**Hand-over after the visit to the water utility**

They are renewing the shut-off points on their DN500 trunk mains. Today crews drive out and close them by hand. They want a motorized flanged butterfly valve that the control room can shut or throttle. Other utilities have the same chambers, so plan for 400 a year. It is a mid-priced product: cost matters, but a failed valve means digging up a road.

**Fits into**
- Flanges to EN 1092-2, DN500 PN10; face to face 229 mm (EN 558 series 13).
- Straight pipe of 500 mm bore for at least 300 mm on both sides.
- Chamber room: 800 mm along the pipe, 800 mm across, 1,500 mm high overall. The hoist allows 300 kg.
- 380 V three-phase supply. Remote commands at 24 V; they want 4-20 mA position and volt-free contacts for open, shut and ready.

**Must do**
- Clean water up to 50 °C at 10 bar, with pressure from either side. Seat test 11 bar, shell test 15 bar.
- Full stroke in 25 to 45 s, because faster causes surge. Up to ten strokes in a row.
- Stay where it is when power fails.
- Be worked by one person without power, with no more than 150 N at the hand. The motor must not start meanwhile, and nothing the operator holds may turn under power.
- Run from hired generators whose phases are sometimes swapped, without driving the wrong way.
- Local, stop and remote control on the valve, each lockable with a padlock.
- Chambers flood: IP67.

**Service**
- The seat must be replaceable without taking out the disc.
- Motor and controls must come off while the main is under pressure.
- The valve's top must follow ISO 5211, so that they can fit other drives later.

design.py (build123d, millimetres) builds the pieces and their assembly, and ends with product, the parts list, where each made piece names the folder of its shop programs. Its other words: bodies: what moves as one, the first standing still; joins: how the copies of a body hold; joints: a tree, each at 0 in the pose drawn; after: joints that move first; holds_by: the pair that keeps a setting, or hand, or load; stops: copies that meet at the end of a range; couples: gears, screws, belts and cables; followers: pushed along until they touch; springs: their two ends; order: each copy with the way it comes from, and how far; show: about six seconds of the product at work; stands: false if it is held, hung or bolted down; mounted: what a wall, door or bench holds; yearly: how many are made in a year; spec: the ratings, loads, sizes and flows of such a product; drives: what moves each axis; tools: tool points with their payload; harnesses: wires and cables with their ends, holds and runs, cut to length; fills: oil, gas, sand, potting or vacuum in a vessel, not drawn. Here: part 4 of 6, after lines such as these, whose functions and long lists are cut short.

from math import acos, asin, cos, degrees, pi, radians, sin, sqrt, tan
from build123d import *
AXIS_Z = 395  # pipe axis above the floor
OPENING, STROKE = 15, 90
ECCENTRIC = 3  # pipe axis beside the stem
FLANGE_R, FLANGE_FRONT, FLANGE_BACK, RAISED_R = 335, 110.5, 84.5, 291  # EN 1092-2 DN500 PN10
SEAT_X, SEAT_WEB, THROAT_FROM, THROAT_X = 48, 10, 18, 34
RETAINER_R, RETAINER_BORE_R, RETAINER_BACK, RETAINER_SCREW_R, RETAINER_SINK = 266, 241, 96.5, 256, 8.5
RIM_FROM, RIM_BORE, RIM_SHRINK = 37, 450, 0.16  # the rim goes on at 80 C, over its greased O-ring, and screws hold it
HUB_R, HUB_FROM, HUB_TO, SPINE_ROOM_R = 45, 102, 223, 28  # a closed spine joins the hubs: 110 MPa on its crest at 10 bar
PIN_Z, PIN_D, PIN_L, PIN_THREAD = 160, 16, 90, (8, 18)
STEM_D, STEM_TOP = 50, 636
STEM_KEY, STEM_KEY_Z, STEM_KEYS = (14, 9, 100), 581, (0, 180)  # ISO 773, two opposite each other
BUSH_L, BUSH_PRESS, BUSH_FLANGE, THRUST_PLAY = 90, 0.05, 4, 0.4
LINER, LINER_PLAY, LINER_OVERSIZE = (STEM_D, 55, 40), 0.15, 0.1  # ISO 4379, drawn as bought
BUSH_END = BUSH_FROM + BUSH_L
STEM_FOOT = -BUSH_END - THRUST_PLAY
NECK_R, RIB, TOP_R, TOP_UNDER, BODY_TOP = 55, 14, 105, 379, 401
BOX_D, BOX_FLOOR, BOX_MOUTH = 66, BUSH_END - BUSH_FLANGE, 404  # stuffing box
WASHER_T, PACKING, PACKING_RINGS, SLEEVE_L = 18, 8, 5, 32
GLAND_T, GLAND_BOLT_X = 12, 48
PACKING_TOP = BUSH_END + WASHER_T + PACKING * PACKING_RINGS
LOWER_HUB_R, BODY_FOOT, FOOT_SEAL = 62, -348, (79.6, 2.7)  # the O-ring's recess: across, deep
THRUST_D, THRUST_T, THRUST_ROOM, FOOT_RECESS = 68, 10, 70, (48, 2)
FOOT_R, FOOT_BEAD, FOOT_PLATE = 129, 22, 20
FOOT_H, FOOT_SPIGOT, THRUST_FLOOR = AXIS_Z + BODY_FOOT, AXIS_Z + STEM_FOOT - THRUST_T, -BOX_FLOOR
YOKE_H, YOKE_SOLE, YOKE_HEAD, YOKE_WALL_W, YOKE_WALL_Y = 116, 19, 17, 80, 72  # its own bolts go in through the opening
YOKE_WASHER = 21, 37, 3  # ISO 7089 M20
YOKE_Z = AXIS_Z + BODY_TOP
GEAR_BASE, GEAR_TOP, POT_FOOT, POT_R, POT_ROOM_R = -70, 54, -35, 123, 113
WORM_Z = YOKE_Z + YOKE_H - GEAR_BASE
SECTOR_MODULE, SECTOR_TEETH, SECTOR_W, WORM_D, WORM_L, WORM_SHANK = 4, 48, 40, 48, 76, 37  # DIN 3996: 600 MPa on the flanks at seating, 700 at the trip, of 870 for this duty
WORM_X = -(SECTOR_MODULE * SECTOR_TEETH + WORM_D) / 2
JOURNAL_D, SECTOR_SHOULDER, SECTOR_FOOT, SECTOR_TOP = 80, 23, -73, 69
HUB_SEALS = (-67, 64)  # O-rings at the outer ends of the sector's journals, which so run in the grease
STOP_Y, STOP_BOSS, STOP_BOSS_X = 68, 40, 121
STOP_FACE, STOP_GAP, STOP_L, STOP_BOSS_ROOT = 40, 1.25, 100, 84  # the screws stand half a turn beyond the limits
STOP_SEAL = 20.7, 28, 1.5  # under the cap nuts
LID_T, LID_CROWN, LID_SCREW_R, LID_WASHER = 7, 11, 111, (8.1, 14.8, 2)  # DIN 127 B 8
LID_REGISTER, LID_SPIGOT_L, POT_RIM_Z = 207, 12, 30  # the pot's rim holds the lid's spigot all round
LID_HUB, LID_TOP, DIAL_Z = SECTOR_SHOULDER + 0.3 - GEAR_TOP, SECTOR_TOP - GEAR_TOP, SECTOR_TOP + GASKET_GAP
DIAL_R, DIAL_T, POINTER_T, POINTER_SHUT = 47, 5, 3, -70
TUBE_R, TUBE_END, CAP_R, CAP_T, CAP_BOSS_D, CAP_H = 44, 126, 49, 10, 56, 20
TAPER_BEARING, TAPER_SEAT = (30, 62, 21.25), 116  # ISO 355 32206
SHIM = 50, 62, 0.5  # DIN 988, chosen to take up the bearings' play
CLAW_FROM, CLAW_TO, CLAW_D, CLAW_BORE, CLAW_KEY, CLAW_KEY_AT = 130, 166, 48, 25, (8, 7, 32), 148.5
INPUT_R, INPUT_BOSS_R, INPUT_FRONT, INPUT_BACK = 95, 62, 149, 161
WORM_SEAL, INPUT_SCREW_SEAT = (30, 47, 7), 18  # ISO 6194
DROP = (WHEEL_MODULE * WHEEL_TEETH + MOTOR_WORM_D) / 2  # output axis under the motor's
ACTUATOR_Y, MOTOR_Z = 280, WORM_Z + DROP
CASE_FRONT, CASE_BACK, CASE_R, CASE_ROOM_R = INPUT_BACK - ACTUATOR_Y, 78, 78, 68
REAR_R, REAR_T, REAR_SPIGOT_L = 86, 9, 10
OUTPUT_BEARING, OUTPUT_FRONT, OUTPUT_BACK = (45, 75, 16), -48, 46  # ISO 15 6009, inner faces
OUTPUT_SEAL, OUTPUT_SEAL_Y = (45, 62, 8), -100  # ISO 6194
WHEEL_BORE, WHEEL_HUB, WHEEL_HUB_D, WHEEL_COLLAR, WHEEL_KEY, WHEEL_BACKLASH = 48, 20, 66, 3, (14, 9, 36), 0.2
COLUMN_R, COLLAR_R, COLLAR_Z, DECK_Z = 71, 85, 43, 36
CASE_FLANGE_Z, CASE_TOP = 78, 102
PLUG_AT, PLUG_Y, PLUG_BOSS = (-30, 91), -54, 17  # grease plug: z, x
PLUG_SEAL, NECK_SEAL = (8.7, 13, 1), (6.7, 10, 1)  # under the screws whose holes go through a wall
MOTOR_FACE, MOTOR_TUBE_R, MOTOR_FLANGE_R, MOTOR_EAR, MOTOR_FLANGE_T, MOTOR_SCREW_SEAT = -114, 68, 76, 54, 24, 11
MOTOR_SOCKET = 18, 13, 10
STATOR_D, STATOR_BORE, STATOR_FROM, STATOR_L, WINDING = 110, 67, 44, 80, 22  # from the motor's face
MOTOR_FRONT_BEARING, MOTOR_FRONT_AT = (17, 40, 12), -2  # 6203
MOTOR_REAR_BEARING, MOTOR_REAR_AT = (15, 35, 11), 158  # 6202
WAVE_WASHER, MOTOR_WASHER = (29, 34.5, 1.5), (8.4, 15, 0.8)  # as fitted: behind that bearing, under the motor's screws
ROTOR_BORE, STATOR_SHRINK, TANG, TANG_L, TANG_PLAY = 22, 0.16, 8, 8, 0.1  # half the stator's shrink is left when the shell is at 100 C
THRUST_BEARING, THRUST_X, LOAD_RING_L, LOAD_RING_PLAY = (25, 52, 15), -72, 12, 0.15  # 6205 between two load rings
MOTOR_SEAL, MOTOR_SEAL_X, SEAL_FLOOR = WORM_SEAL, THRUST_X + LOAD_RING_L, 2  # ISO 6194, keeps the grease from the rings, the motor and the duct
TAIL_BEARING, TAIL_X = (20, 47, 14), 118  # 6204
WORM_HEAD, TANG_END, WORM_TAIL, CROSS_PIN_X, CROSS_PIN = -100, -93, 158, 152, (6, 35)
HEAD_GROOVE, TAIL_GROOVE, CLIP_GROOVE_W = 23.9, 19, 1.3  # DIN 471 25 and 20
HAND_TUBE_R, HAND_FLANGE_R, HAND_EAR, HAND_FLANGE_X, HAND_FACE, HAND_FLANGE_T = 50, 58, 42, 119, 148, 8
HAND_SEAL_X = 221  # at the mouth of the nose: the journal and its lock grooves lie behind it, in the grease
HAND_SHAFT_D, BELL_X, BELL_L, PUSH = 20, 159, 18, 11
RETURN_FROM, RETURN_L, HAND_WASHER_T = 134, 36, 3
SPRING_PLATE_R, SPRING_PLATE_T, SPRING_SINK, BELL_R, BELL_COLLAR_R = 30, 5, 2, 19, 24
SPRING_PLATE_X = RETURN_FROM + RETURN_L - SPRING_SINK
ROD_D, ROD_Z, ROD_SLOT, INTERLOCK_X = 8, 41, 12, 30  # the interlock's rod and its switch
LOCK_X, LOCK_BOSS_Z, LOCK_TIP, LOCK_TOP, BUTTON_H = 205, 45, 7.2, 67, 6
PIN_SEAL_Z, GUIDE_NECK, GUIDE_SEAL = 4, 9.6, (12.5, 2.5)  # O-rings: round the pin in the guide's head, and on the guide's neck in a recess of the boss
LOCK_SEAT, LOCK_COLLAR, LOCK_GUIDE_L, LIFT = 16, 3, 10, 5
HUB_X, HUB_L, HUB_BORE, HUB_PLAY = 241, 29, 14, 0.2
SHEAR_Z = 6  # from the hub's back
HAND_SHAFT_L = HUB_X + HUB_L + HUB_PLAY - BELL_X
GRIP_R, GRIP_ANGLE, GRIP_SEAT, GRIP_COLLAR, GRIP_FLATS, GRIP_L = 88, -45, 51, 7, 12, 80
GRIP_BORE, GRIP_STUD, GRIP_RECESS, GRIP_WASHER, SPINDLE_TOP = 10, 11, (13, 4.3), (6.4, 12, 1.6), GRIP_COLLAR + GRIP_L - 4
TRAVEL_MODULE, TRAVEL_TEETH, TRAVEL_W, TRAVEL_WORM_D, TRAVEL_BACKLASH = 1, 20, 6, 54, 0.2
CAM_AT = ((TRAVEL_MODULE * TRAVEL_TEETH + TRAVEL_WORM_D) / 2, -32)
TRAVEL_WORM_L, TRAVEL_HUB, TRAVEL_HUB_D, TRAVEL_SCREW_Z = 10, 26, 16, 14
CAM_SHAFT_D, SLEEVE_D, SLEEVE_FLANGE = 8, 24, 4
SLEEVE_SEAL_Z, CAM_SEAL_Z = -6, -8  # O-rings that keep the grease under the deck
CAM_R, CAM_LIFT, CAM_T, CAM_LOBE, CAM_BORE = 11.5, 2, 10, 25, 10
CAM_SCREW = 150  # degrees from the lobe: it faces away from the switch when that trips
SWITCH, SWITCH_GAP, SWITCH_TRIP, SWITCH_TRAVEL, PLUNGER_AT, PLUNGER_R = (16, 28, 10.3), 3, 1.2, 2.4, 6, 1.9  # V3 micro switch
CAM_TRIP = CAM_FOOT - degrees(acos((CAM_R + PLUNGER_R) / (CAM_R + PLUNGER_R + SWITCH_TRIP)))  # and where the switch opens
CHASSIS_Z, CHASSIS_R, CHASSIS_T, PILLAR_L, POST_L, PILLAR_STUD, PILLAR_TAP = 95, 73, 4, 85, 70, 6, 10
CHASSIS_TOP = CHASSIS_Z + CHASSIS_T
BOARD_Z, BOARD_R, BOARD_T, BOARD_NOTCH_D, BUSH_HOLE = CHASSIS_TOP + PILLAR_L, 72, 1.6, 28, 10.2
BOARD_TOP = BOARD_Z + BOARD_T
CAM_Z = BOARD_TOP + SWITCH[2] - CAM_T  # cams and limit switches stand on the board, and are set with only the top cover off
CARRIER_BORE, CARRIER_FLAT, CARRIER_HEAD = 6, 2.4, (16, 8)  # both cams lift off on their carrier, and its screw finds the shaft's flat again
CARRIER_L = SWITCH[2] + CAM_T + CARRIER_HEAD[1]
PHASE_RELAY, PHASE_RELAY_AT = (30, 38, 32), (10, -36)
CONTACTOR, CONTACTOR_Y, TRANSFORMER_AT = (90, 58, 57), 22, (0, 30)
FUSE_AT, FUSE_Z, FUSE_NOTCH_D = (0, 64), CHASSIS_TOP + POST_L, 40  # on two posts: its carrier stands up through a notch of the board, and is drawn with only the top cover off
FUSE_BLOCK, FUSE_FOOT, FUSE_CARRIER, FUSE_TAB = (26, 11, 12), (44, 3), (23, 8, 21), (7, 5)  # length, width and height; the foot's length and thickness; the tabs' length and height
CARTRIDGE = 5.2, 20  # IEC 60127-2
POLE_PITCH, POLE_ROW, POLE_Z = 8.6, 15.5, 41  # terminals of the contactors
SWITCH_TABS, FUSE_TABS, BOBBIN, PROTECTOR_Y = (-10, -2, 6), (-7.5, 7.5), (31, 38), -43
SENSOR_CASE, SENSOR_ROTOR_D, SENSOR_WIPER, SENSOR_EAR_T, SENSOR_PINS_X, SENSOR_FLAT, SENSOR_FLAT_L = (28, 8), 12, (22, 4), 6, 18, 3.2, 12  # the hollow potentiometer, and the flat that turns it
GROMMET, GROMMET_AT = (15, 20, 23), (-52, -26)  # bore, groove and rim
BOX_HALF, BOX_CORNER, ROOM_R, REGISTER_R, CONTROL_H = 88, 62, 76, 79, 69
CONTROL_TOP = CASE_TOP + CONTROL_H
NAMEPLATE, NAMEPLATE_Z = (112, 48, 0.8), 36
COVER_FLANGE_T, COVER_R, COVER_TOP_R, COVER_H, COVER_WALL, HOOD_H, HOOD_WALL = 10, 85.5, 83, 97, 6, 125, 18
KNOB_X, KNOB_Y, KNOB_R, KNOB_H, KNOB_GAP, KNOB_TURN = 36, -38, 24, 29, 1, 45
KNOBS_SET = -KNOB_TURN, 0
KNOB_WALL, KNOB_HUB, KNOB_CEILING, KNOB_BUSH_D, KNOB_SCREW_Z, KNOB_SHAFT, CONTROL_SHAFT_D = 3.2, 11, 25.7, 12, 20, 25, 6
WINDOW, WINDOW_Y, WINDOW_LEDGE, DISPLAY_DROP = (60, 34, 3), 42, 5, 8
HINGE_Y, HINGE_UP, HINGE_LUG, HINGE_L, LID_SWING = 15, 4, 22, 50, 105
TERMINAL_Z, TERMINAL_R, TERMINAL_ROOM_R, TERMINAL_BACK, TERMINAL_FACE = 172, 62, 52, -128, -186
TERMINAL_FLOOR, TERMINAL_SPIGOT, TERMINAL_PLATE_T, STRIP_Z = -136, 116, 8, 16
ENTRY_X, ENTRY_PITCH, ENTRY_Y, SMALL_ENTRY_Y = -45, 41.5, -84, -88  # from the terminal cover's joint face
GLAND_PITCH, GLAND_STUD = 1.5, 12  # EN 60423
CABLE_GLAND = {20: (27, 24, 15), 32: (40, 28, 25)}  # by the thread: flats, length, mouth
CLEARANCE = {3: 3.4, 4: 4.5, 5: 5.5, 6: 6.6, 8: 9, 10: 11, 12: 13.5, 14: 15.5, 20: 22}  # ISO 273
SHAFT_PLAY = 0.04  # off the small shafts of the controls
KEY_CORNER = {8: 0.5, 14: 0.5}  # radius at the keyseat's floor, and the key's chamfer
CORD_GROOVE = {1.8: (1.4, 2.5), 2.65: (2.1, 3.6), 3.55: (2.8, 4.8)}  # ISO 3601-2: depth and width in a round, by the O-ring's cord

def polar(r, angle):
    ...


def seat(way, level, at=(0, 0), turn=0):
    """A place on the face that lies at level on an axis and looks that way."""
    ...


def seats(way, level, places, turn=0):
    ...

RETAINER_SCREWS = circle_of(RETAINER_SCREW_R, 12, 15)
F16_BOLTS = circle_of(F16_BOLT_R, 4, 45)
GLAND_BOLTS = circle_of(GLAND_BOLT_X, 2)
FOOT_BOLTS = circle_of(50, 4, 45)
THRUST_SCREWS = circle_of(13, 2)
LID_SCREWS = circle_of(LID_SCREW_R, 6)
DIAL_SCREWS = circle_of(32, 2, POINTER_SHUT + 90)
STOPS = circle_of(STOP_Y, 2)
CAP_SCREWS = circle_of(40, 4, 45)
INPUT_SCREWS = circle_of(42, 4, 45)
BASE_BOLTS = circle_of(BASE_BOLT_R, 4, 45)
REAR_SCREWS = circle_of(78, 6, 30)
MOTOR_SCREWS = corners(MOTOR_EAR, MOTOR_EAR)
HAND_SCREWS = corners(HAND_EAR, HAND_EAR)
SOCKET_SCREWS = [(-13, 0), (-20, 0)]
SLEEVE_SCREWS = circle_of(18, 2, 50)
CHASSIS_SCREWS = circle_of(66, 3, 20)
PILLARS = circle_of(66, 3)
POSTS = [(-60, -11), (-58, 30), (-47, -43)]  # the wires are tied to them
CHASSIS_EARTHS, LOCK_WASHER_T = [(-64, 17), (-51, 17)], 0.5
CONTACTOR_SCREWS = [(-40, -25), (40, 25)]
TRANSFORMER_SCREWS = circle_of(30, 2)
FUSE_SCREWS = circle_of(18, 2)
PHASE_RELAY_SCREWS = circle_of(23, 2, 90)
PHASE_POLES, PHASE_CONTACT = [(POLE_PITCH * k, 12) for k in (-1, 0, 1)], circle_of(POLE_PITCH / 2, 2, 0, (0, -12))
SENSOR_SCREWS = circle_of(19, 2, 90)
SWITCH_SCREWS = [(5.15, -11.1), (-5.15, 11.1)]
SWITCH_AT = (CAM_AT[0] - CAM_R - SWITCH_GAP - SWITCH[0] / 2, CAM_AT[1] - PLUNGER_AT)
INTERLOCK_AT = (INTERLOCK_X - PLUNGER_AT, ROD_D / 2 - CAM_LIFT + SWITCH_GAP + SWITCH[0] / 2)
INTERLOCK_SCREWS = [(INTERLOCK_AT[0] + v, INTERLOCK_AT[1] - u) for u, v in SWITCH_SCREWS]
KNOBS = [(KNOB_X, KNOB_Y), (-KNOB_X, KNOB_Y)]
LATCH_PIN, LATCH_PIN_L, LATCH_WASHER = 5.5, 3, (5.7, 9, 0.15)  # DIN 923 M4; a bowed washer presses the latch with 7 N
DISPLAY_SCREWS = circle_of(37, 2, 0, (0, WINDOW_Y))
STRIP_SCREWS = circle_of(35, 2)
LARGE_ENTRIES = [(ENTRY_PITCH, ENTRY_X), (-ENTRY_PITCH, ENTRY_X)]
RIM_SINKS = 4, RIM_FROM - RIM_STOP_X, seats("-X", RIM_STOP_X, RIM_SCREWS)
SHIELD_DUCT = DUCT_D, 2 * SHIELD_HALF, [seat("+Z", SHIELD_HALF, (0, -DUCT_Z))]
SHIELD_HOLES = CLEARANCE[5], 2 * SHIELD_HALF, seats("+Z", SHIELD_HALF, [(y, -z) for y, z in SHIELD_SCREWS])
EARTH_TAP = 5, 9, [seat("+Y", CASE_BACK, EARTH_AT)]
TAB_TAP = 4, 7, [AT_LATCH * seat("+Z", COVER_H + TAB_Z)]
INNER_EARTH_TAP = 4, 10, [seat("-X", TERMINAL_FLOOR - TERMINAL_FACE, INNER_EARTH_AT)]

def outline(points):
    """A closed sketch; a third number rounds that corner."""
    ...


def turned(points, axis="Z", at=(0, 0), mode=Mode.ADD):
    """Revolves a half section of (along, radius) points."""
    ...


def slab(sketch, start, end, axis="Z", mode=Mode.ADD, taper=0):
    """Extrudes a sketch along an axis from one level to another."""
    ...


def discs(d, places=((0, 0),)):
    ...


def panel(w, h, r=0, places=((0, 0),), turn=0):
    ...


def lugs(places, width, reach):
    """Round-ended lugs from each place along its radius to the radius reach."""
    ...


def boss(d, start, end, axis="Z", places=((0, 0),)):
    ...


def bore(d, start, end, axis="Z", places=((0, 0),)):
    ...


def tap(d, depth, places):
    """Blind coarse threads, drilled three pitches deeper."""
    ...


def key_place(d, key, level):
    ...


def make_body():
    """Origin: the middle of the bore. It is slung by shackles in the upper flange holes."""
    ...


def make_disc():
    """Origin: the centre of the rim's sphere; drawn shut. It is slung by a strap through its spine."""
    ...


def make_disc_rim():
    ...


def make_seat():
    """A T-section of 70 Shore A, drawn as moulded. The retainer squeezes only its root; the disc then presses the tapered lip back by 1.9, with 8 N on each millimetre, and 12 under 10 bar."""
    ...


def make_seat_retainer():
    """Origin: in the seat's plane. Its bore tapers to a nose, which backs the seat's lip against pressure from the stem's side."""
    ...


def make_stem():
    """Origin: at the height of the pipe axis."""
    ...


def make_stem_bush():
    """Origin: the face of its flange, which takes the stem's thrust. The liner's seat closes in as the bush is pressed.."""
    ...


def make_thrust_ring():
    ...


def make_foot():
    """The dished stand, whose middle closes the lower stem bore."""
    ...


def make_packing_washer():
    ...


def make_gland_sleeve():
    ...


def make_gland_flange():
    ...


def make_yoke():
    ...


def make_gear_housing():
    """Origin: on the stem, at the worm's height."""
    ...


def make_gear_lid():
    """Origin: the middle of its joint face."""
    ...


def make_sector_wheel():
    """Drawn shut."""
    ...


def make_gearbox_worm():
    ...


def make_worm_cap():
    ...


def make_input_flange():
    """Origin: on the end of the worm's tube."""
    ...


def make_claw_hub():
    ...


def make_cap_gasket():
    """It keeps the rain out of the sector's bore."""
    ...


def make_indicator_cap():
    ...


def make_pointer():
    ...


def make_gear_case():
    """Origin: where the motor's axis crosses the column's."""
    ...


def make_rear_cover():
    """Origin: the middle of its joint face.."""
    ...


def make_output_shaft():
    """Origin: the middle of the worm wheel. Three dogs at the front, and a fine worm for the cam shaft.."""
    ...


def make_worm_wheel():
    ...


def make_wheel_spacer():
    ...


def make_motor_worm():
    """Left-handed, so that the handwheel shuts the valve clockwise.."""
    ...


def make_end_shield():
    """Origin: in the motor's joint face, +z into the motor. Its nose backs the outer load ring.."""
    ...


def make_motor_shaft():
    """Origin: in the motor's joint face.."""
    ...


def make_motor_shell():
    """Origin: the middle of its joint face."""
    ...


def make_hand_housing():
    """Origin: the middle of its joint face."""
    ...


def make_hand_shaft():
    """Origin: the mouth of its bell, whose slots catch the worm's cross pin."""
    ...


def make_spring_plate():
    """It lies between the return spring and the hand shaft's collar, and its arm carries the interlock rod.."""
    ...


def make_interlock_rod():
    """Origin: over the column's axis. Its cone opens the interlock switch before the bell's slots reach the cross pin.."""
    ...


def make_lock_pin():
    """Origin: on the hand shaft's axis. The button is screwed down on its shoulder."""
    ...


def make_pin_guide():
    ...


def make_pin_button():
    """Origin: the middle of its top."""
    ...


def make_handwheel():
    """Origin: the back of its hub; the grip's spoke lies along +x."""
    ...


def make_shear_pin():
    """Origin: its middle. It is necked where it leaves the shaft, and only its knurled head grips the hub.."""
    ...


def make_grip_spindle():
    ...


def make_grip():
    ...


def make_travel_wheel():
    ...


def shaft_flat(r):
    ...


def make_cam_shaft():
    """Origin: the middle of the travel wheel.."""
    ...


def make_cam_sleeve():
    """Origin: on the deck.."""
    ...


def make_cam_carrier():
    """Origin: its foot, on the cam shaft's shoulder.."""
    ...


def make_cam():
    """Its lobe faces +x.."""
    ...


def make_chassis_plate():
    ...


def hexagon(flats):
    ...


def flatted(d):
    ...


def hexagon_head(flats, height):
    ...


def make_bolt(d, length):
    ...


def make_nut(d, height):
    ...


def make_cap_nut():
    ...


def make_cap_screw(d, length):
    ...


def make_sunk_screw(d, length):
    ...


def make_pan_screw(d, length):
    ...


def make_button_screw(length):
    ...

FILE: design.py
def make_set_screw(d, length):
    with BuildPart() as screw:
        turned([(-length, 0), (-length, d / 2 - 0.5), (0.5 - length, d / 2), (0, d / 2), (0, 0)])
        slab(hexagon(d / 2), -d / 2, 0, mode=Mode.SUBTRACT)
    return screw.part


def make_ring(inner, outer, height):
    with BuildPart() as ring:
        boss(outer, 0, height)
        bore(inner, 0, height)
    return ring.part


def make_circlip(inner, width, lug):
    """DIN 471, 1.2 thick: widest opposite its two lugs."""
    eyes = [polar((inner + lug) / 2, side * 18) for side in (1, -1)]
    with BuildPart() as clip:
        boss(inner + 1.5 * width, 0, 1.2, places=[(-width / 4, 0)])
        boss(lug + 0.2, 0, 1.2, places=eyes)
        bore(inner, 0, 1.2)
        bore(2, 0, 1.2, places=eyes)
        slab(panel(inner, 4, places=[(inner / 2, 0)]), 0, 1.2, mode=Mode.SUBTRACT)
    return clip.part


def make_spring_washer(inner, outer, height):
    """DIN 127 B, pressed flat."""
    with BuildPart() as washer:
        add(make_ring(inner, outer, height))
        slab(panel(1, 2 * height, places=[(0, height / 2)], turn=20), 0, outer, "X", Mode.SUBTRACT)
    return washer.part


def make_wave_washer(inner, outer, height):
    """Three waves, drawn as fitted: at half their free height."""
    stock, r = 0.4, (inner + outer) / 4
    swing = (height - stock) / 2
    with BuildPart() as washer:
        for start in range(0, 360, 60):
            loft([Rot(0, 0, angle) * (Plane.XZ * panel((outer - inner) / 2, stock, places=[(r, height / 2 + swing * cos(radians(3 * angle)))])) for angle in range(start, start + 61, 10)])
    return washer.part


def make_bowed_washer(inner, outer, stock, height):
    """Drawn as fitted."""
    with BuildPart() as washer:
        with BuildSketch(Plane.YZ):
            with BuildLine():
                under, over = (ThreePointArc((-outer / 2, z), (0, height - stock + z), (outer / 2, z)) for z in (0, stock))
                for end in (0, 1):
                    Line(under @ end, over @ end)
            make_face()
        extrude(amount=outer, both=True)
        add(make_ring(inner, outer - 0.02, 2 * height), mode=Mode.INTERSECT)
    return washer.part


def make_e_clip(inner, outer, height):
    with BuildPart() as clip:
        add(make_ring(inner, outer, height))
        slab(panel(outer, 4, places=[(outer / 2, 0)]), 0, height, mode=Mode.SUBTRACT)
    return clip.part


def make_dowel(d, length):
    with BuildPart() as pin:
        boss(d, 0, length)
        chamfer(pin.edges().filter_by(GeomType.CIRCLE), d / 10)
    return pin.part


def make_disc_pin():
    with BuildPart() as pin:  # ISO 8735: a thread draws it out of its blind hole
        add(make_dowel(PIN_D, PIN_L))
        tap(*PIN_THREAD, [seat("-Z", 0)])
    return pin.part


def make_shoulder_screw():
    with BuildPart() as screw:  # DIN 923 M4; origin: under its shoulder
        turned([(-6, 0), (-6, 2), (0, 2), (0, LATCH_PIN / 2), (LATCH_PIN_L, LATCH_PIN / 2), (LATCH_PIN_L, 4.25), (LATCH_PIN_L + 2.4, 4.25, 0.6), (LATCH_PIN_L + 2.4, 0)])
        slab(panel(9, 1.2), LATCH_PIN_L + 1.2, LATCH_PIN_L + 2.4, mode=Mode.SUBTRACT)
    return screw.part


def make_key(width, height, length):
    with BuildPart() as key:
        with BuildSketch():
            SlotOverall(length, width)
        extrude(amount=height)
        chamfer(key.edges().filter_by(Plane.XY), KEY_CORNER[width])
    return key.part


def make_o_ring(inner, cord):
    with BuildPart() as ring:
        Torus((inner + cord) / 2, cord / 2)
    return ring.part


def make_stretched_o_ring(d, cord):
    """As it sits on the root of its groove in a round of that diameter; it is bought about 2 % smaller."""
    return make_o_ring(d - 2 * CORD_GROOVE[cord][0], cord)


def make_lip_seal(inner, outer, width):
    with BuildPart() as seal:
        turned([(0, inner / 2 + 1), (0, outer / 2), (width, outer / 2), (width, outer / 2 - 2), (2, outer / 2 - 2), (2, inner / 2 + 2.5), (width - 1, inner / 2 + 2), (width - 2, inner / 2 - 0.3)])
    return seal.part


def make_inner_ring(d, outside, width):
    with BuildPart() as ring:
        add(make_ring(d, d + 0.32 * (outside - d), width))
        with Locations((0, 0, width / 2)):
            Torus((d + outside) / 4, 0.15 * (outside - d) + 0.05, mode=Mode.SUBTRACT)
    return ring.part


def make_outer_ring(d, outside, width):
    """A sealed ball bearing's outer ring, with its row of balls and its seals."""
    with BuildPart() as ring:
        add(make_ring(d + 0.32 * (outside - d) + 0.1, outside, width))
        with Locations((0, 0, width / 2)):
            Torus((d + outside) / 4, 0.15 * (outside - d))
    return ring.part


def make_bearing_cone():
    """A 32206's cone with its 17 rollers; its back face lies at z = 0."""
    with BuildPart() as roller:
        turned([(0, 0), (0, 4), (14, 3.5), (14, 0)])
    with BuildPart() as cone:
        turned([(0, TAPER_BEARING[0] / 2), (0, 22), (3, 22), (3, 20.5), (18, 17.9), (18, 19), (20, 19), (20, TAPER_BEARING[0] / 2)])
        with PolarLocations(24, 17):
            add(Location((0, 0, 4.2), (0, -12, 0)) * roller.part)
    return cone.part


def make_bearing_cup():
    _, outside, width = TAPER_BEARING
    with BuildPart() as cup:
        turned([(width - 17, outside / 2), (width - 17, 28.13), (width, 28.13 - 17 * tan(radians(14))), (width, outside / 2)])
    return cup.part


def make_stator():
    with BuildPart() as stator:
        turned([(0, STATOR_BORE / 2), (0, 36), (-WINDING, 36, 5), (-WINDING, 50, 5), (0, 50), (0, STATOR_D / 2), (STATOR_L, STATOR_D / 2), (STATOR_L, 50),
                (STATOR_L + WINDING, 50, 5), (STATOR_L + WINDING, 36, 5), (STATOR_L, 36), (STATOR_L, STATOR_BORE / 2)])
    return stator.part


def make_rotor():
    r = STATOR_BORE / 2 - 0.3
    with BuildPart() as rotor:
        turned([(0, ROTOR_BORE / 2), (0, 20), (-9, 21), (-9, r - 2), (0, r), (STATOR_L, r), (STATOR_L + 9, r - 2), (STATOR_L + 9, 21), (STATOR_L, 20), (STATOR_L, ROTOR_BORE / 2)])
    return rotor.part


def make_limit_switch():
    with BuildPart() as switch:
        slab(panel(*SWITCH[:2], 2), 0, SWITCH[2])
        slab(panel(10, 0.8, places=[(-SWITCH[0] / 2 - 4, y) for y in SWITCH_TABS]), 2.7, 7.5)  # tabs 4.8
        bore(3.1, 0, SWITCH[2], places=SWITCH_SCREWS)
        bore(4.1, SWITCH[0] / 2 - 4 - SWITCH_TRAVEL, SWITCH[0] / 2, "X", [(PLUNGER_AT, SWITCH[2] / 2)])
    return switch.part


def make_switch_plunger():
    """Origin: its tip."""
    with BuildPart() as plunger:
        turned([(0, 0), (0, 2, PLUNGER_R), (-SWITCH_GAP - 4, 2), (-SWITCH_GAP - 4, 0)], "X")
    return plunger.part


def make_potentiometer():
    """It hangs under the board by two ears."""
    d, depth = SENSOR_CASE
    with BuildPart() as case:
        boss(d, -depth, 0)
        slab(lugs(SENSOR_SCREWS, 8, 0) + lugs([(SENSOR_PINS_X, 0)], 10, 0), -SENSOR_EAR_T, 0)
        bore(SENSOR_ROTOR_D + SHAFT_PLAY, -depth, 0)
        bore(SENSOR_WIPER[0] + 1, -SENSOR_WIPER[1] - SHAFT_PLAY, 0)
        bore(3, -SENSOR_EAR_T, 0, places=SENSOR_SCREWS)
    return case.part


def make_potentiometer_shaft():
    with BuildPart() as rotor:
        boss(SENSOR_ROTOR_D, -SENSOR_CASE[1], -SENSOR_WIPER[1])
        boss(SENSOR_WIPER[0], -SENSOR_WIPER[1], -0.2)
        slab(discs(CAM_SHAFT_D) - shaft_flat(SENSOR_FLAT), -SENSOR_CASE[1], 0, mode=Mode.SUBTRACT)
    return rotor.part


def make_panel_control(d, depth, bush):
    """The case of a rotary switch behind its panel, with an M10 x 0.75 bush."""
    with BuildPart() as case:
        boss(d, -depth, 0)
        boss(10, 0, bush)
        bore(CONTROL_SHAFT_D + 0.02, -5, bush)
    return case.part


def make_control_shaft(length, flat):
    with BuildPart() as shaft:
        boss(CONTROL_SHAFT_D - SHAFT_PLAY, -5, length - flat)
        slab(flatted(CONTROL_SHAFT_D - SHAFT_PLAY), length - flat, length)
    return shaft.part


def make_contactors():
    w, d, h = CONTACTOR
    with BuildPart() as pair:
        slab(outline([(-d / 2, 0), (d / 2, 0), (d / 2, 4), (20, 4), (20, POLE_Z), (11, POLE_Z), (11, h), (-11, h), (-11, POLE_Z), (-20, POLE_Z), (-20, 4), (-d / 2, 4)]), -w / 2, w / 2, "X")
        slab(panel(1, d), 6, h, mode=Mode.SUBTRACT)
        bore(4, POLE_Z - 8, POLE_Z, places=[(side * w / 4 + POLE_PITCH * k, row * POLE_ROW) for side in (1, -1) for k in range(-2, 3) for row in (1, -1)])  # spring terminals
        bore(4.5, 0, 4, places=CONTACTOR_SCREWS)
    return pair.part


def make_transformer():
    """An EI 48 core, hanging from its feet."""
    with BuildPart() as transformer:
        slab(panel(70, 18, 3), -2, 0)
        slab(panel(49, 18), -42, 0)
        slab(panel(*BOBBIN, 4), -33, -9)
        bore(4.5, -2, 0, places=TRANSFORMER_SCREWS)
    return transformer.part


def make_fuse_block():
    (length, width, height), (tab, level) = FUSE_BLOCK, FUSE_TAB
    with BuildPart() as block:
        slab(panel(FUSE_FOOT[0], width, 3), 0, FUSE_FOOT[1])
        slab(panel(length, width, 1), 0, height)
        slab(panel(4.8, tab, places=[(x, -(width + tab) / 2) for x in FUSE_TABS]), level - 0.4, level + 0.4)  # tabs 4.8
        slab(panel(FUSE_CARRIER[0] + 0.2, FUSE_CARRIER[1] + 0.2, 1), FUSE_FOOT[1], height, mode=Mode.SUBTRACT)
        bore(CLEARANCE[4], 0, FUSE_FOOT[1], places=FUSE_SCREWS)
    return block.part


def make_fuse_carrier():
    """It pulls out upward, with the cartridge clipped in its foot."""
    with BuildPart() as carrier:
        slab(panel(*FUSE_CARRIER[:2], 1), 0, FUSE_CARRIER[2])
        slab(panel(CARTRIDGE[1] + 0.5, CARTRIDGE[0]), 0, CARTRIDGE[0], mode=Mode.SUBTRACT)
    return carrier.part


def make_phase_relay():
    w, d, h = PHASE_RELAY
    with BuildPart() as relay:
        slab(panel(12, d + 16, 3), 0, 3)
        slab(panel(w, d, 2), 0, h)
        bore(4, h - 8, h, places=PHASE_POLES + PHASE_CONTACT)  # spring terminals
        bore(3.2, 0, 3, places=PHASE_RELAY_SCREWS)
    return relay.part


def make_motor_socket():
    """Its mouth faces +x, and its leads leave downward."""
    length, width, height = MOTOR_SOCKET
    with BuildPart() as socket:
        slab(lugs(SOCKET_SCREWS[1:], 8, 0), 0, 2)
        slab(panel(length, width, 1), 0, height)
        slab(panel(10, 7, places=[(0, height / 2)]), length / 2 - 6.5, length / 2, "X", Mode.SUBTRACT)
        bore(3.2, 0, 2, places=SOCKET_SCREWS)
    return socket.part


def make_thermal_protector():
    with BuildPart() as protector:
        slab(panel(15, 7, 2), -4, 0)
    return protector.part


def make_grommet():
    inner, neck, rim = (d / 2 for d in GROMMET)
    with BuildPart() as grommet:
        turned([(-2.5, inner, 1), (-2.5, neck - 0.3), (0, neck + 0.5), (0, neck), (CHASSIS_T, neck), (CHASSIS_T, rim), (CHASSIS_T + 2.5, rim, 2), (CHASSIS_T + 2.5, inner, 1.5)])
    return grommet.part


def make_pillar(length):
    with BuildPart() as pillar:
        slab(hexagon(7), 0, length)
        boss(4, -PILLAR_STUD, 0)
        bore(4, length - PILLAR_TAP, length)
    return pillar.part


def make_display():
    with BuildPart() as display:
        slab(panel(82, 30, 4), -BOARD_T, 0)
        slab(panel(58, 28), 0, DISPLAY_DROP - 1)
        bore(3.2, -BOARD_T, 0, places=[(x, 0) for x, _ in DISPLAY_SCREWS])
    return display.part


def make_terminal_strip(count, pitch):
    ways = [(pitch * (k - count // 2), 0) for k in range(count)]
    with BuildPart() as strip:
        slab(panel(80, 16, 2), 0, 6)
        slab(panel(count * pitch + 2.5, 16), 6, 15)
        slab(panel(pitch - 1.2, 16, places=ways), 7, 15, mode=Mode.SUBTRACT)
        boss(0.7 * pitch, 7, 10, places=ways)
        slab(panel(2.8, 0.8, places=ways), -TERMINAL_PLATE_T - 8, 0)  # tabs through the plate
        bore(4.5, 0, 6, places=STRIP_SCREWS)
    return strip.part


def make_cable_gland(d):
    flats, length, mouth = CABLE_GLAND[d]
    with BuildPart() as nut:
        hexagon_head(flats, length / 2)
    with BuildPart() as gland:
        turned([(-GLAND_STUD, 0), (-GLAND_STUD, d / 2), (0, d / 2), (0, 0.57 * flats, 1), (length / 4, 0.57 * flats, 1.5), (length / 4, 0.45 * flats), (length / 2, 0.45 * flats), (length / 2, 0)])
        add(Pos(0, 0, length / 2) * nut.part)
        turned([(-GLAND_STUD, 0), (-GLAND_STUD, mouth / 2 - 2), (length - 18, mouth / 2 - 2), (length - 18, mouth / 2), (length - 2, mouth / 2), (length, mouth / 2 + 2), (length, 0)], mode=Mode.SUBTRACT)
    return gland.part


def make_gland_blank(d):
    _, length, mouth = CABLE_GLAND[d]
    with BuildPart() as blank:
        boss(mouth, length - 18, length - 5)
    return blank.part


# ---------------------------------------------------------------- places
PIPE = Pos(0, ECCENTRIC, AXIS_Z)
NECK = Pos(0, 0, AXIS_Z)

STEM = NECK * Rot(0, 0, OPENING)
BUSHES = NECK * [seat("-Z", BUSH_END), seat("+Z", -BUSH_END)]
YOKE = Pos(0, 0, YOKE_Z)
GEARBOX = Pos(0, 0, WORM_Z)
SECTOR = GEARBOX * Rot(0, 0, OPENING)
POINTER = SECTOR * seat("+Z", DIAL_Z + DIAL_T, turn=POINTER_SHUT)
TUBE = Pos(WORM_X, 0, WORM_Z)
WORM = TUBE * seat("+Y", 0, turn=90)
CAP, INPUT = TUBE * seat("-Y", -TUBE_END), TUBE * seat("+Y", TUBE_END)
TAPERS = [TUBE * seat("-Y", TAPER_BEARING[2] - TAPER_SEAT), TUBE * seat("+Y", TAPER_SEAT - TAPER_BEARING[2])]
ACTUATOR = Pos(WORM_X, ACTUATOR_Y, MOTOR_Z)
OUTPUT = ACTUATOR * seat("+Y", 0, (-DROP, 0))
OUTPUT_BEARINGS = [OUTPUT * Pos(0, 0, z) for z in (OUTPUT_FRONT - OUTPUT_BEARING[2], OUTPUT_BACK)]
MOTOR_WORM = ACTUATOR * seat("+X", 0, turn=-90)
MOTOR = ACTUATOR * seat("-X", MOTOR_FACE)
SOCKET_SEAT = MOTOR * SHIELD_DUCT[2][0]
HAND = ACTUATOR * seat("+X", 0, turn=GRIP_ANGLE)
SHEAR = HAND * seat("+Y", 0, (HUB_X + SHEAR_Z, 0))
GRIP = HAND * Pos(GRIP_R, 0, HUB_X + GRIP_SEAT)
LOCK = ACTUATOR * Pos(LOCK_X, 0)
CAM_AXIS = ACTUATOR * Pos(*CAM_AT)
CARRIER = CAM_AXIS * Pos(0, 0, CAM_Z)
CAM_RATIO = SECTOR_TEETH / TRAVEL_TEETH  # degrees of the cams to one of the disc
CAMS = [CAM_AXIS * seat("+Z", CAM_Z + SWITCH[2] * k, turn=turn) for k, turn in enumerate((180 + CAM_RATIO * OPENING + CAM_TRIP, 180 - CAM_RATIO * (STROKE - OPENING) - CAM_TRIP))]
PLUNGERS = [CAM_AXIS * Pos(-CAM_R, 0, BOARD_TOP + SWITCH[2] * (k + 0.5)) for k in range(2)] + [ACTUATOR * seat("+Z", ROD_Z, (INTERLOCK_X, ROD_D / 2 - CAM_LIFT), -90)]
ROD = ACTUATOR * seat("+X", 0, (0, ROD_Z))
SENSOR = CAM_AXIS * Pos(0, 0, BOARD_Z)
FUSE = ACTUATOR * Pos(*FUSE_AT, FUSE_Z)
PLATE = ACTUATOR * seat("+X", BOX_HALF, (0, CASE_TOP + NAMEPLATE_Z))
COVER = ACTUATOR * Pos(0, 0, CONTROL_TOP)
SELECTORS, KNOB_SEATS = ([COVER * seat("+Z", level, at, turn) for at, turn in zip(KNOBS, KNOBS_SET)] for level in (COVER_H - COVER_WALL, COVER_H + KNOB_GAP))
HINGE = COVER * Pos(0, HINGE_Y, HOOD_H + HINGE_UP)
LATCH = COVER * TAB_TAP[2][0]
TERMINAL = ACTUATOR * Pos(TERMINAL_FACE, 0, TERMINAL_Z)
INNER_EARTHS, OUTER_EARTH = TERMINAL * INNER_EARTH_TAP[2] + ACTUATOR * seats("+Z", CHASSIS_TOP, CHASSIS_EARTHS), ACTUATOR * EARTH_TAP[2][0]
STRIPS = TERMINAL * seats("-X", -TERMINAL_PLATE_T, [(0, STRIP_Z), (0, -STRIP_Z)])
LARGE_GLANDS, SMALL_GLAND = TERMINAL * seats("-Y", ENTRY_Y, LARGE_ENTRIES), TERMINAL * seat("-Y", SMALL_ENTRY_Y, (0, ENTRY_X))

if __name__ == "__main__":
    assembly = Compound(children=[
        PIPE * make_body(),  # Body-1
        *(BUSHES * make_stem_bush()),  # Stem bush
        *([bush * Pos(0, 0, BUSH_L - LINER[2]) for bush in BUSHES] * make_ring(LINER[0] + LINER_PLAY, LINER[1] + LINER_OVERSIZE, LINER[2])),  # Bush liner
        STEM * Pos(0, ECCENTRIC) * make_disc(),  # Disc-1
        STEM * Pos(0, ECCENTRIC) * make_disc_rim(),  # Disc rim-1
        STEM * seat("+X", SEAT_X, (ECCENTRIC, 0)) * make_stretched_o_ring(RIM_BORE + RIM_SHRINK, 3.55),  # Rim O-ring-1
        *(STEM * Pos(0, ECCENTRIC) * RIM_SINKS[2] * make_sunk_screw(4, 12)),  # Rim screw
        STEM * make_stem(),  # Stem-1
        *(STEM * seats("+X", -HUB_R, [(0, PIN_Z), (0, -PIN_Z)]) * make_disc_pin()),  # Disc pin
        STEM * Pos(0, 0, STEM_FOOT - THRUST_T) * make_thrust_ring(),  # Thrust ring-1
        *(STEM * seats("-Z", STEM_FOOT - THRUST_T, THRUST_SCREWS) * make_sunk_screw(8, 25)),  # Thrust ring screw
        Pos(0, 0, 0) * make_foot(),  # Foot-1
        Pos(0, 0, FOOT_H + FOOT_SEAL[1] / 2) * make_o_ring(73, 3.55),  # Foot O-ring-1
        *(seats("-Z", FOOT_H - FOOT_PLATE, FOOT_BOLTS) * make_bolt(10, 35)),  # Foot bolt
        PIPE * Pos(SEAT_X, 0) * make_seat(),  # Seat-1
        PIPE * Pos(SEAT_X, 0) * make_seat_retainer(),  # Seat retainer-1
        *(PIPE * seats("+X", FLANGE_FRONT - RETAINER_SINK, RETAINER_SCREWS) * make_cap_screw(8, 20)),  # Retainer screw
        NECK * Pos(0, 0, BUSH_END) * make_packing_washer(),  # Packing washer-1
        *([NECK * Pos(0, 0, BUSH_END + WASHER_T + PACKING * k) for k in range(PACKING_RINGS)] * make_ring(STEM_D - 0.05, BOX_D, PACKING)),  # Packing ring
        NECK * Pos(0, 0, PACKING_TOP) * make_gland_sleeve(),  # Gland sleeve-1
        NECK * Pos(0, 0, PACKING_TOP + SLEEVE_L) * make_gland_flange(),  # Gland flange-1
        *(NECK * seats("+Z", PACKING_TOP + SLEEVE_L + GLAND_T, GLAND_BOLTS) * make_bolt(10, 45)),  # Gland bolt
        YOKE * make_yoke(),  # Yoke-1
        *(YOKE * seats("+Z", YOKE_SOLE, F16_BOLTS) * make_ring(*YOKE_WASHER)),  # Yoke washer
        *(YOKE * seats("+Z", YOKE_SOLE + YOKE_WASHER[2], F16_BOLTS) * make_bolt(20, 65)),  # Yoke bolt
        *(NECK * seats("-Z", TOP_UNDER, F16_BOLTS) * make_nut(20, 18)),  # Yoke nut
        *(YOKE * seats("-Z", YOKE_H - YOKE_HEAD, F16_BOLTS) * make_ring(21, 37, 3)),  # Gearbox washer
        *(YOKE * seats("-Z", YOKE_H - YOKE_HEAD - 3, F16_BOLTS) * make_bolt(20, 45)),  # Gearbox bolt
        *([STEM * Rot(0, 0, turn) * key_place(STEM_D, STEM_KEY, STEM_KEY_Z) for turn in STEM_KEYS] * make_key(*STEM_KEY)),  # Stem key

        GEARBOX * make_gear_housing(),  # Gear housing-1
        SECTOR * make_sector_wheel(),  # Sector wheel-1
        *([SECTOR * Pos(0, 0, z) for z in HUB_SEALS] * make_stretched_o_ring(JOURNAL_D, 3.55)),  # Hub O-ring
        WORM * make_gearbox_worm(),  # Gearbox worm-1
        *(TAPERS * make_bearing_cone()),  # Taper bearing cone
        *(TAPERS * make_bearing_cup()),  # Taper bearing cup
        TUBE * seat("-Y", -TAPER_SEAT) * make_ring(SHIM[0], SHIM[1] - 0.1, SHIM[2]),  # Bearing shim-1
        CAP * make_worm_cap(),  # Worm cap-1
        *([end * Pos(0, 0, (TAPER_SEAT - TUBE_END) / 2) for end in (CAP, INPUT)] * make_stretched_o_ring(TAPER_BEARING[1], 2.65)),  # Tube O-ring
        *(CAP * seats("+Z", CAP_T, CAP_SCREWS) * make_bolt(8, 25)),  # Cap bolt
        INPUT * make_input_flange(),  # Input flange-1
        INPUT * seat("-Z", 0) * make_lip_seal(*WORM_SEAL),  # Worm seal-1
        *(INPUT * seats("+Z", INPUT_SCREW_SEAT, INPUT_SCREWS) * make_cap_screw(10, 35)),  # Input flange screw
        WORM * key_place(CLAW_BORE, CLAW_KEY, CLAW_KEY_AT) * make_key(*CLAW_KEY),  # Claw key-1
        WORM * Pos(0, 0, CLAW_FROM) * make_claw_hub(),  # Claw hub-1
        GEARBOX * Pos(0, 0, GEAR_TOP - LID_SPIGOT_L / 2) * make_stretched_o_ring(LID_REGISTER, 2.65),  # Lid O-ring-1
        GEARBOX * Pos(0, 0, GEAR_TOP) * make_gear_lid(),  # Gear lid-1
        *(GEARBOX * seats("+Z", GEAR_TOP + LID_T, LID_SCREWS) * make_spring_washer(*LID_WASHER)),  # Lid washer
        *(GEARBOX * seats("+Z", GEAR_TOP + LID_T + LID_WASHER[2], LID_SCREWS) * make_bolt(8, 20)),  # Lid bolt
        *(GEARBOX * seats("+X", STOP_FACE + STOP_GAP + STOP_L, STOPS) * make_set_screw(20, STOP_L)),  # Stop screw
        *(GEARBOX * seats("+X", STOP_BOSS_X, STOPS) * make_ring(*STOP_SEAL)),  # Stop seal
        *(GEARBOX * seats("+X", STOP_BOSS_X + STOP_SEAL[2], STOPS, 30) * make_cap_nut()),  # Stop nut
        SECTOR * Pos(0, 0, SECTOR_TOP) * make_cap_gasket(),  # Cap gasket-1
        SECTOR * Pos(0, 0, DIAL_Z) * make_indicator_cap(),  # Indicator cap-1
        *(SECTOR * seats("+Z", DIAL_Z + DIAL_T, DIAL_SCREWS) * make_sunk_screw(5, 12)),  # Indicator screw
        POINTER * make_pointer(),  # Pointer-1
        POINTER * Pos(0, 0, POINTER_T) * make_sunk_screw(3, 8),  # Pointer screw-1
        *(TUBE * seats("-Y", INPUT_FRONT, BASE_BOLTS) * make_bolt(12, 30)),  # Actuator bolt

        ACTUATOR * make_gear_case(),  # Gear case-1
        ACTUATOR * seat("-Y", PLUG_Y, PLUG_AT) * make_ring(*PLUG_SEAL),  # Plug seal-1
        ACTUATOR * seat("-Y", PLUG_Y - PLUG_SEAL[2], PLUG_AT) * make_bolt(8, 12),  # Grease plug-1
        OUTER_EARTH * make_ring(5.3, 10, 1),  # Earth washer-1
        OUTER_EARTH * Pos(0, 0, 1) * make_cap_screw(5, 8),  # Outer earth screw-1
        OUTPUT * make_output_shaft(),  # Output shaft-1
        OUTPUT * key_place(WHEEL_BORE, WHEEL_KEY, 0) * make_key(*WHEEL_KEY),  # Wheel key-1
        OUTPUT * make_worm_wheel(),  # Worm wheel-1
        OUTPUT * Pos(0, 0, WHEEL_HUB) * make_wheel_spacer(),  # Wheel spacer-1
        *(OUTPUT_BEARINGS * make_inner_ring(*OUTPUT_BEARING)),  # Output bearing inner
        *(OUTPUT_BEARINGS * make_outer_ring(*OUTPUT_BEARING)),  # Output bearing outer
        OUTPUT * Pos(0, 0, OUTPUT_SEAL_Y) * make_lip_seal(*OUTPUT_SEAL),  # Output seal-1
        OUTPUT * Pos(0, 0, CASE_BACK) * make_rear_cover(),  # Rear cover-1
        OUTPUT * Pos(0, 0, CASE_BACK - REAR_SPIGOT_L / 2) * make_stretched_o_ring(2 * CASE_ROOM_R, 2.65),  # Rear cover O-ring-1
        *(OUTPUT * seats("+Z", CASE_BACK + REAR_T, REAR_SCREWS) * make_cap_screw(6, 20)),  # Rear cover screw
        MOTOR_WORM * make_motor_worm(),  # Motor worm-1
        MOTOR_WORM * seat("-Z", THRUST_X) * make_inner_ring(*THRUST_BEARING),  # Head bearing inner-1
        MOTOR_WORM * seat("-Z", THRUST_X) * make_outer_ring(*THRUST_BEARING),  # Head bearing outer-1
        MOTOR_WORM * seat("-Z", THRUST_X - THRUST_BEARING[2]) * make_circlip(HEAD_GROOVE, 3, 4.4),  # Head circlip-1
        *(MOTOR_WORM * [seat("-Z", THRUST_X - THRUST_BEARING[2]), seat("+Z", THRUST_X)] * make_ring(40, THRUST_BEARING[1] - 0.1, LOAD_RING_L)),  # Torque sensor
        MOTOR_WORM * Pos(0, 0, TAIL_X) * make_inner_ring(*TAIL_BEARING),  # Tail bearing inner-1
        MOTOR_WORM * Pos(0, 0, TAIL_X) * make_outer_ring(*TAIL_BEARING),  # Tail bearing outer-1
        MOTOR_WORM * Pos(0, 0, TAIL_X + TAIL_BEARING[2]) * make_circlip(TAIL_GROOVE, 2.6, 4),  # Tail circlip-1
        MOTOR_WORM * seat("+X", -CROSS_PIN[1] / 2, (0, CROSS_PIN_X)) * make_dowel(*CROSS_PIN),  # Cross pin-1
        MOTOR * make_end_shield(),  # End shield-1
        *(MOTOR * SHIELD_HOLES[2] * make_cap_screw(5, 25)),  # Shield screw
        SOCKET_SEAT * make_motor_socket(),  # Motor socket-1
        *(SOCKET_SEAT * seats("+Z", 2, SOCKET_SCREWS) * make_pan_screw(3, 8)),  # Socket screw
        MOTOR_WORM * Pos(0, 0, MOTOR_SEAL_X) * make_lip_seal(*MOTOR_SEAL),  # Motor seal-1
        MOTOR * Rot(0, 0, 90) * make_motor_shaft(),  # Motor shaft-1
        MOTOR * Pos(0, 0, STATOR_FROM) * make_rotor(),  # Motor rotor-1
        MOTOR * Pos(0, 0, STATOR_FROM) * make_stator(),  # Motor stator-1
        MOTOR * seat("+Z", STATOR_FROM - WINDING, (PROTECTOR_Y, 0), 90) * make_thermal_protector(),  # Thermal protector-1
        MOTOR * Pos(0, 0, MOTOR_FRONT_AT) * make_inner_ring(*MOTOR_FRONT_BEARING),  # Front bearing inner-1
        MOTOR * Pos(0, 0, MOTOR_FRONT_AT) * make_outer_ring(*MOTOR_FRONT_BEARING),  # Front bearing outer-1
        MOTOR * Pos(0, 0, MOTOR_REAR_AT) * make_inner_ring(*MOTOR_REAR_BEARING),  # Rear bearing inner-1
        MOTOR * Pos(0, 0, MOTOR_REAR_AT) * make_outer_ring(*MOTOR_REAR_BEARING),  # Rear bearing outer-1
        MOTOR * Pos(0, 0, MOTOR_REAR_AT + MOTOR_REAR_BEARING[2]) * make_wave_washer(*WAVE_WASHER),  # Wave washer-1
        MOTOR * make_motor_shell(),  # Motor shell-1
        MOTOR * Pos(0, 0, 1) * make_o_ring(122, 2.65),  # Motor O-ring-1
        *(MOTOR * seats("+Z", MOTOR_SCREW_SEAT, MOTOR_SCREWS) * make_ring(*MOTOR_WASHER)),  # Motor lock washer
        *(MOTOR * seats("+Z", MOTOR_SCREW_SEAT + MOTOR_WASHER[2], MOTOR_SCREWS) * make_cap_screw(8, 25)),  # Motor screw

        ACTUATOR * Pos(HAND_FACE, 0) * make_hand_housing(),  # Hand housing-1
        HAND * Pos(0, 0, HAND_FACE + 1) * make_o_ring(97.5, 2.65),  # Hand housing O-ring-1
        *(ACTUATOR * seats("+X", HAND_FACE + HAND_FLANGE_T, HAND_SCREWS) * make_cap_screw(6, 20)),  # Hand housing screw
        HAND * Pos(0, 0, BELL_X) * make_hand_shaft(),  # Hand shaft-1
        HAND * Pos(0, 0, HAND_SEAL_X) * make_o_ring(19, 1.8),  # Hand shaft O-ring-1
        HAND * Pos(0, 0, BELL_X + BELL_L) * make_ring(21, 37, HAND_WASHER_T),  # Hand shaft washer-1
        HAND * Pos(0, 0, RETURN_FROM) * make_ring(49, 54, RETURN_L),  # Return spring-1
        ACTUATOR * seat("+X", SPRING_PLATE_X) * make_spring_plate(),  # Spring plate-1
        ROD * make_interlock_rod(),  # Interlock rod-1
        ROD * Pos(0, 0, SPRING_PLATE_X + SPRING_PLATE_T) * make_pan_screw(4, 12),  # Rod screw-1
        LOCK * make_lock_pin(),  # Lock pin-1
        LOCK * Pos(0, 0, LOCK_SEAT + LOCK_COLLAR) * make_ring(7.8, 9.8, LOCK_BOSS_Z - LOCK_GUIDE_L - LOCK_SEAT - LOCK_COLLAR),  # Pin spring-1
        LOCK * Pos(0, 0, LOCK_BOSS_Z) * make_pin_guide(),  # Pin guide-1
        LOCK * Pos(0, 0, LOCK_BOSS_Z + PIN_SEAL_Z) * make_o_ring(5.6, 1.8),  # Pin O-ring-1
        LOCK * Pos(0, 0, LOCK_BOSS_Z - GUIDE_SEAL[1] / 2) * make_o_ring(9.5, 1.8),  # Guide O-ring-1
        LOCK * Pos(0, 0, LOCK_TOP) * make_pin_button(),  # Pin button-1
        HAND * Pos(0, 0, HUB_X) * make_handwheel(),  # Handwheel-1
        SHEAR * make_shear_pin(),  # Shear pin-1
        HAND * Pos(0, 0, BELL_X + HAND_SHAFT_L) * make_ring(6.6, 28, 2),  # Handwheel washer-1
        HAND * Pos(0, 0, BELL_X + HAND_SHAFT_L + 2) * make_button_screw(12),  # Handwheel screw-1
        GRIP * make_grip_spindle(),  # Grip spindle-1
        GRIP * Pos(0, 0, GRIP_COLLAR) * make_grip(),  # Grip-1
        GRIP * Pos(0, 0, SPINDLE_TOP) * make_ring(*GRIP_WASHER),  # Grip washer-1
        GRIP * Pos(0, 0, SPINDLE_TOP + GRIP_WASHER[2]) * make_button_screw(10),  # Grip screw-1

        CAM_AXIS * Pos(0, 0, DECK_Z) * make_cam_sleeve(),  # Cam sleeve-1
        CAM_AXIS * Pos(0, 0, DECK_Z + SLEEVE_SEAL_Z) * make_stretched_o_ring(SLEEVE_D, 1.8),  # Sleeve O-ring-1
        *(CAM_AXIS * seats("+Z", DECK_Z + SLEEVE_FLANGE, SLEEVE_SCREWS) * make_pan_screw(4, 12)),  # Sleeve screw
        CAM_AXIS * Pos(0, 0, -DROP) * make_cam_shaft(),  # Cam shaft-1
        CAM_AXIS * Pos(0, 0, DECK_Z + CAM_SEAL_Z) * make_o_ring(5, 1.8),  # Cam shaft O-ring-1
        CAM_AXIS * Pos(0, 0, -DROP) * make_travel_wheel(),  # Travel wheel-1
        CAM_AXIS * Pos(0, 0, DECK_Z + SLEEVE_FLANGE + 0.05) * make_e_clip(6, 12, 0.7),  # Cam shaft clip-1
        CARRIER * make_cam_carrier(),  # Cam carrier-1
        *(CAMS * make_cam()),  # Cam
        *([cam * Rot(0, 0, CAM_SCREW) * seat("+X", (CAM_BORE - SHAFT_PLAY) / 2 + 6, (0, CAM_T / 2)) for cam in CAMS] * make_set_screw(4, 6)),  # Long set screw
        CAM_AXIS * seat("+X", (CAM_SHAFT_D - SHAFT_PLAY) / 2 + 5, (0, TRAVEL_SCREW_Z - DROP)) * make_set_screw(4, 5),  # Short set screw-1
        CARRIER * seat("+X", CARRIER_FLAT + 5, (0, CARRIER_L - CARRIER_HEAD[1] / 2)) * make_set_screw(4, 5),  # Short set screw-2
        ACTUATOR * Pos(0, 0, CHASSIS_Z) * make_chassis_plate(),  # Chassis plate-1
        ACTUATOR * Pos(*GROMMET_AT, CHASSIS_Z) * make_grommet(),  # Grommet-1
        *(ACTUATOR * seats("+Z", CHASSIS_TOP, CHASSIS_SCREWS) * make_cap_screw(5, 12)),  # Chassis screw
        ACTUATOR * Pos(*TRANSFORMER_AT, CHASSIS_Z) * make_transformer(),  # Transformer-1
        *(ACTUATOR * Pos(*TRANSFORMER_AT) * seats("-Z", CHASSIS_Z - 2, TRANSFORMER_SCREWS) * make_pan_screw(4, 6)),  # Transformer screw
        ACTUATOR * Pos(0, CONTACTOR_Y, CHASSIS_TOP) * make_contactors(),  # Reversing contactor-1
        *(ACTUATOR * Pos(0, CONTACTOR_Y) * seats("+Z", CHASSIS_TOP + 4, CONTACTOR_SCREWS) * make_pan_screw(4, 8)),  # Contactor screw
        FUSE * make_fuse_block(),  # Fuse block-1
        FUSE * Pos(0, 0, FUSE_FOOT[1]) * make_fuse_carrier(),  # Fuse carrier-1
        FUSE * seat("+X", -CARTRIDGE[1] / 2, (0, FUSE_FOOT[1] + CARTRIDGE[0] / 2)) * make_dowel(*CARTRIDGE),  # Control fuse-1
        *(FUSE * seats("+Z", FUSE_FOOT[1], FUSE_SCREWS) * make_pan_screw(4, 12)),  # Block screw
        ACTUATOR * Pos(*PHASE_RELAY_AT, CHASSIS_TOP) * make_phase_relay(),  # Phase relay-1
        *(ACTUATOR * Pos(*PHASE_RELAY_AT) * seats("+Z", CHASSIS_TOP + 3, PHASE_RELAY_SCREWS) * make_pan_screw(3, 8)),  # Relay screw
        *([ACTUATOR * Pos(*SWITCH_AT, BOARD_TOP + SWITCH[2] * k) for k in range(2)] * make_limit_switch()),  # Limit switch
        ACTUATOR * seat("+Z", DECK_Z, INTERLOCK_AT, -90) * make_limit_switch(),  # Limit switch-3
        *(ACTUATOR * seats("+Z", DECK_Z + SWITCH[2], INTERLOCK_SCREWS) * make_pan_screw(3, 16)),  # Interlock screw
        *(PLUNGERS * make_switch_plunger()),  # Switch plunger
        *(ACTUATOR * Pos(*SWITCH_AT) * seats("+Z", BOARD_TOP + 2 * SWITCH[2], SWITCH_SCREWS) * make_pan_screw(3, 25)),  # Switch screw
        *(ACTUATOR * Pos(*SWITCH_AT) * seats("-Z", BOARD_Z, SWITCH_SCREWS) * make_nut(3, 2.4)),  # Switch nut
        *(ACTUATOR * seats("+Z", CHASSIS_TOP, PILLARS) * make_pillar(PILLAR_L)),  # Pillar
        *(ACTUATOR * (seats("+Z", CHASSIS_TOP, POSTS) + Pos(*FUSE_AT) * seats("+Z", CHASSIS_TOP, FUSE_SCREWS)) * make_pillar(POST_L)),  # Tie post
